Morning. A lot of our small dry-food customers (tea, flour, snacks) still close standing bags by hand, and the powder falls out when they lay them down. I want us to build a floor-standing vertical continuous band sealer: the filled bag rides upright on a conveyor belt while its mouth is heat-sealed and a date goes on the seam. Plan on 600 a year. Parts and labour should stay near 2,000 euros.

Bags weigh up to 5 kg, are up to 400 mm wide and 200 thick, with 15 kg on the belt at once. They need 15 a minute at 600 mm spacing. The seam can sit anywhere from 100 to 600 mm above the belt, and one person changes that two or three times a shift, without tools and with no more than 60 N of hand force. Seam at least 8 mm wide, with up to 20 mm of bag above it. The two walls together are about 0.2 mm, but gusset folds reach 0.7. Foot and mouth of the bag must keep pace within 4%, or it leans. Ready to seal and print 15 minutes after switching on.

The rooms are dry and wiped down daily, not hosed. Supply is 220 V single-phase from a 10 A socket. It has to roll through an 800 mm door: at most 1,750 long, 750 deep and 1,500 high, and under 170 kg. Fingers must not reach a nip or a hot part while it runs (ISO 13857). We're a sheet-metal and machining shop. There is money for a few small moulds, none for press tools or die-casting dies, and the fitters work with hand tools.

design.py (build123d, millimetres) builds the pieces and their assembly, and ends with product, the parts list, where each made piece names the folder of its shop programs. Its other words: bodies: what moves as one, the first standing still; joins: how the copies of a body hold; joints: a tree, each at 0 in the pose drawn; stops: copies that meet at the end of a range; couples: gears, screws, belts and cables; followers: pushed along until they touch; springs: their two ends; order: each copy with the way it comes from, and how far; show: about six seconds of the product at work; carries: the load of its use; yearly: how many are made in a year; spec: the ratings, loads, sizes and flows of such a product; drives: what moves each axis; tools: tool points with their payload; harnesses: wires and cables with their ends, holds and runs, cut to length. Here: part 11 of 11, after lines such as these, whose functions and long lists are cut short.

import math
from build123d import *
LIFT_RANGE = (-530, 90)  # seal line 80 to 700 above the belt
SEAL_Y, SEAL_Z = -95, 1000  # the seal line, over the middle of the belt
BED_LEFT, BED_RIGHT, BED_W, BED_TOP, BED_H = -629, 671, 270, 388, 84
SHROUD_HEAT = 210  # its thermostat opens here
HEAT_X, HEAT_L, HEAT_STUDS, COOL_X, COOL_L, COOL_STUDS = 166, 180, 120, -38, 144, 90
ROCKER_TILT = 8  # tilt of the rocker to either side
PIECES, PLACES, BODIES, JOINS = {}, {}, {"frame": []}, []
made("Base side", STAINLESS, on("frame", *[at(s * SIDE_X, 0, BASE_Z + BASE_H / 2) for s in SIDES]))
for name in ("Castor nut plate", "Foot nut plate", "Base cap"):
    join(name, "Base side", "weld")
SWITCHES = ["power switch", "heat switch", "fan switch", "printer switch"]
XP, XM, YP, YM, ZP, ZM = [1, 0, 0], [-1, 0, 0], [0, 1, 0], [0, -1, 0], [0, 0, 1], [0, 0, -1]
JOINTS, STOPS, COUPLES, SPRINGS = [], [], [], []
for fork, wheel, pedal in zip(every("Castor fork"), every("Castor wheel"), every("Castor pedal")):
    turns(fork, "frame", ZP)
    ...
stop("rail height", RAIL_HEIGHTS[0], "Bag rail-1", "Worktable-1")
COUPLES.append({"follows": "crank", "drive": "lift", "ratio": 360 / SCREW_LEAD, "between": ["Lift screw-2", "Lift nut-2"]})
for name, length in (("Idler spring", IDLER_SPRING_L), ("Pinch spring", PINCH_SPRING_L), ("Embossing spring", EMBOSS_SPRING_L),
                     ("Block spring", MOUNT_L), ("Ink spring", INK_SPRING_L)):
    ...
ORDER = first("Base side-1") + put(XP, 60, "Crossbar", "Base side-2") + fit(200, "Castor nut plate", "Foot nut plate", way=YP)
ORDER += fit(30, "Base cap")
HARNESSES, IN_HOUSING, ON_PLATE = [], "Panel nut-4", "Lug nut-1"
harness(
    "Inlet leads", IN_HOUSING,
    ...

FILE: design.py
# ---------------------------------------------------------------- product

product = {
    "name": "Vertical continuous band sealer",
    "yearly": 600,
    "pieces": PIECES,
    "bodies": BODIES,
    "joins": JOINS,
    "joints": JOINTS,
    "stops": STOPS,
    "couples": COUPLES,
    "followers": [{"joint": "ink holder", "between": ["Ink holder-1", "Ink screw-1"], "toward": -1}],
    "springs": SPRINGS,
    "drives": [
        {"joint": "motor", "by": ["Gear motor-1", "Motor shaft-1"], "rated": 20, "peak": 30, "speed": 420, "brake": False},
        {"joint": "fan", "by": ["Fan frame-1", "Fan rotor-1"], "rated": 0.02, "peak": 0.03, "speed": 15900, "brake": False},
    ],
    "tools": [{"on": "Conveyor bed-1", "at": [0, SEAL_Y, BED_TOP], "payload_kg": 18},
              {"on": "Heating block-2", "at": [HEAT_X, SEAL_Y, SEAL_Z], "payload_kg": 0}],
    "carries": [{"on": ["Conveyor bed-1"], "newtons": 180}, {"on": ["Worktable-1"], "newtons": 180}],
    "harnesses": HARNESSES,
    "order": ORDER,
    "show": [
        {"move": {"lift": -330}, "seconds": 2},
        {"move": {"rail height": 60, "rail reach": -30}, "seconds": 0.6},
        {"move": {**{name: 2 * ROCKER_TILT for name in SWITCHES}, "print position knob": 100, "ink heat knob": 180, "speed knob": 20},
         "seconds": 0.4},
        {"move": {"motor": 1260, "fan": 7200}, "seconds": 3, "steady": True},
    ],
    "spec": {
        "size": [1570, 530, 1360],
        "grams": 150000,
        "volts": 220,
        "watts": 1600,
        "hot": {"Seal heater-1": 300, "Seal heater-2": 300, "Ink heater-1": 160, "Ink heater-2": SHROUD_HEAT},
        "mates": [["Control panel-1", "22 hole"], ["Control panel-1", "cutout 72"], ["Bearing seat-1", "housing seat 6201"],
                  ["Wheel shaft-1", "shaft seat 6201"], ["Top block-1", "housing seat 6002"], ["Sleeve seat-1", "housing seat 6004"]],
        "work": [
            {"drive": "crank", "by": "hand", "out": "lift", "travel": LIFT_RANGE[1] - LIFT_RANGE[0]},
            {"drive": "motor", "by": "motor", "out": "drive roller", "travel": 360, "newtons": 1500, "rated": 20000},  # 18 kg on the belt
        ],
        "loads": [{"on": "Conveyor bed-1", "newtons": 180, "way": ZM}, {"joint": "motor", "newton_metres": 20}],
    },
}
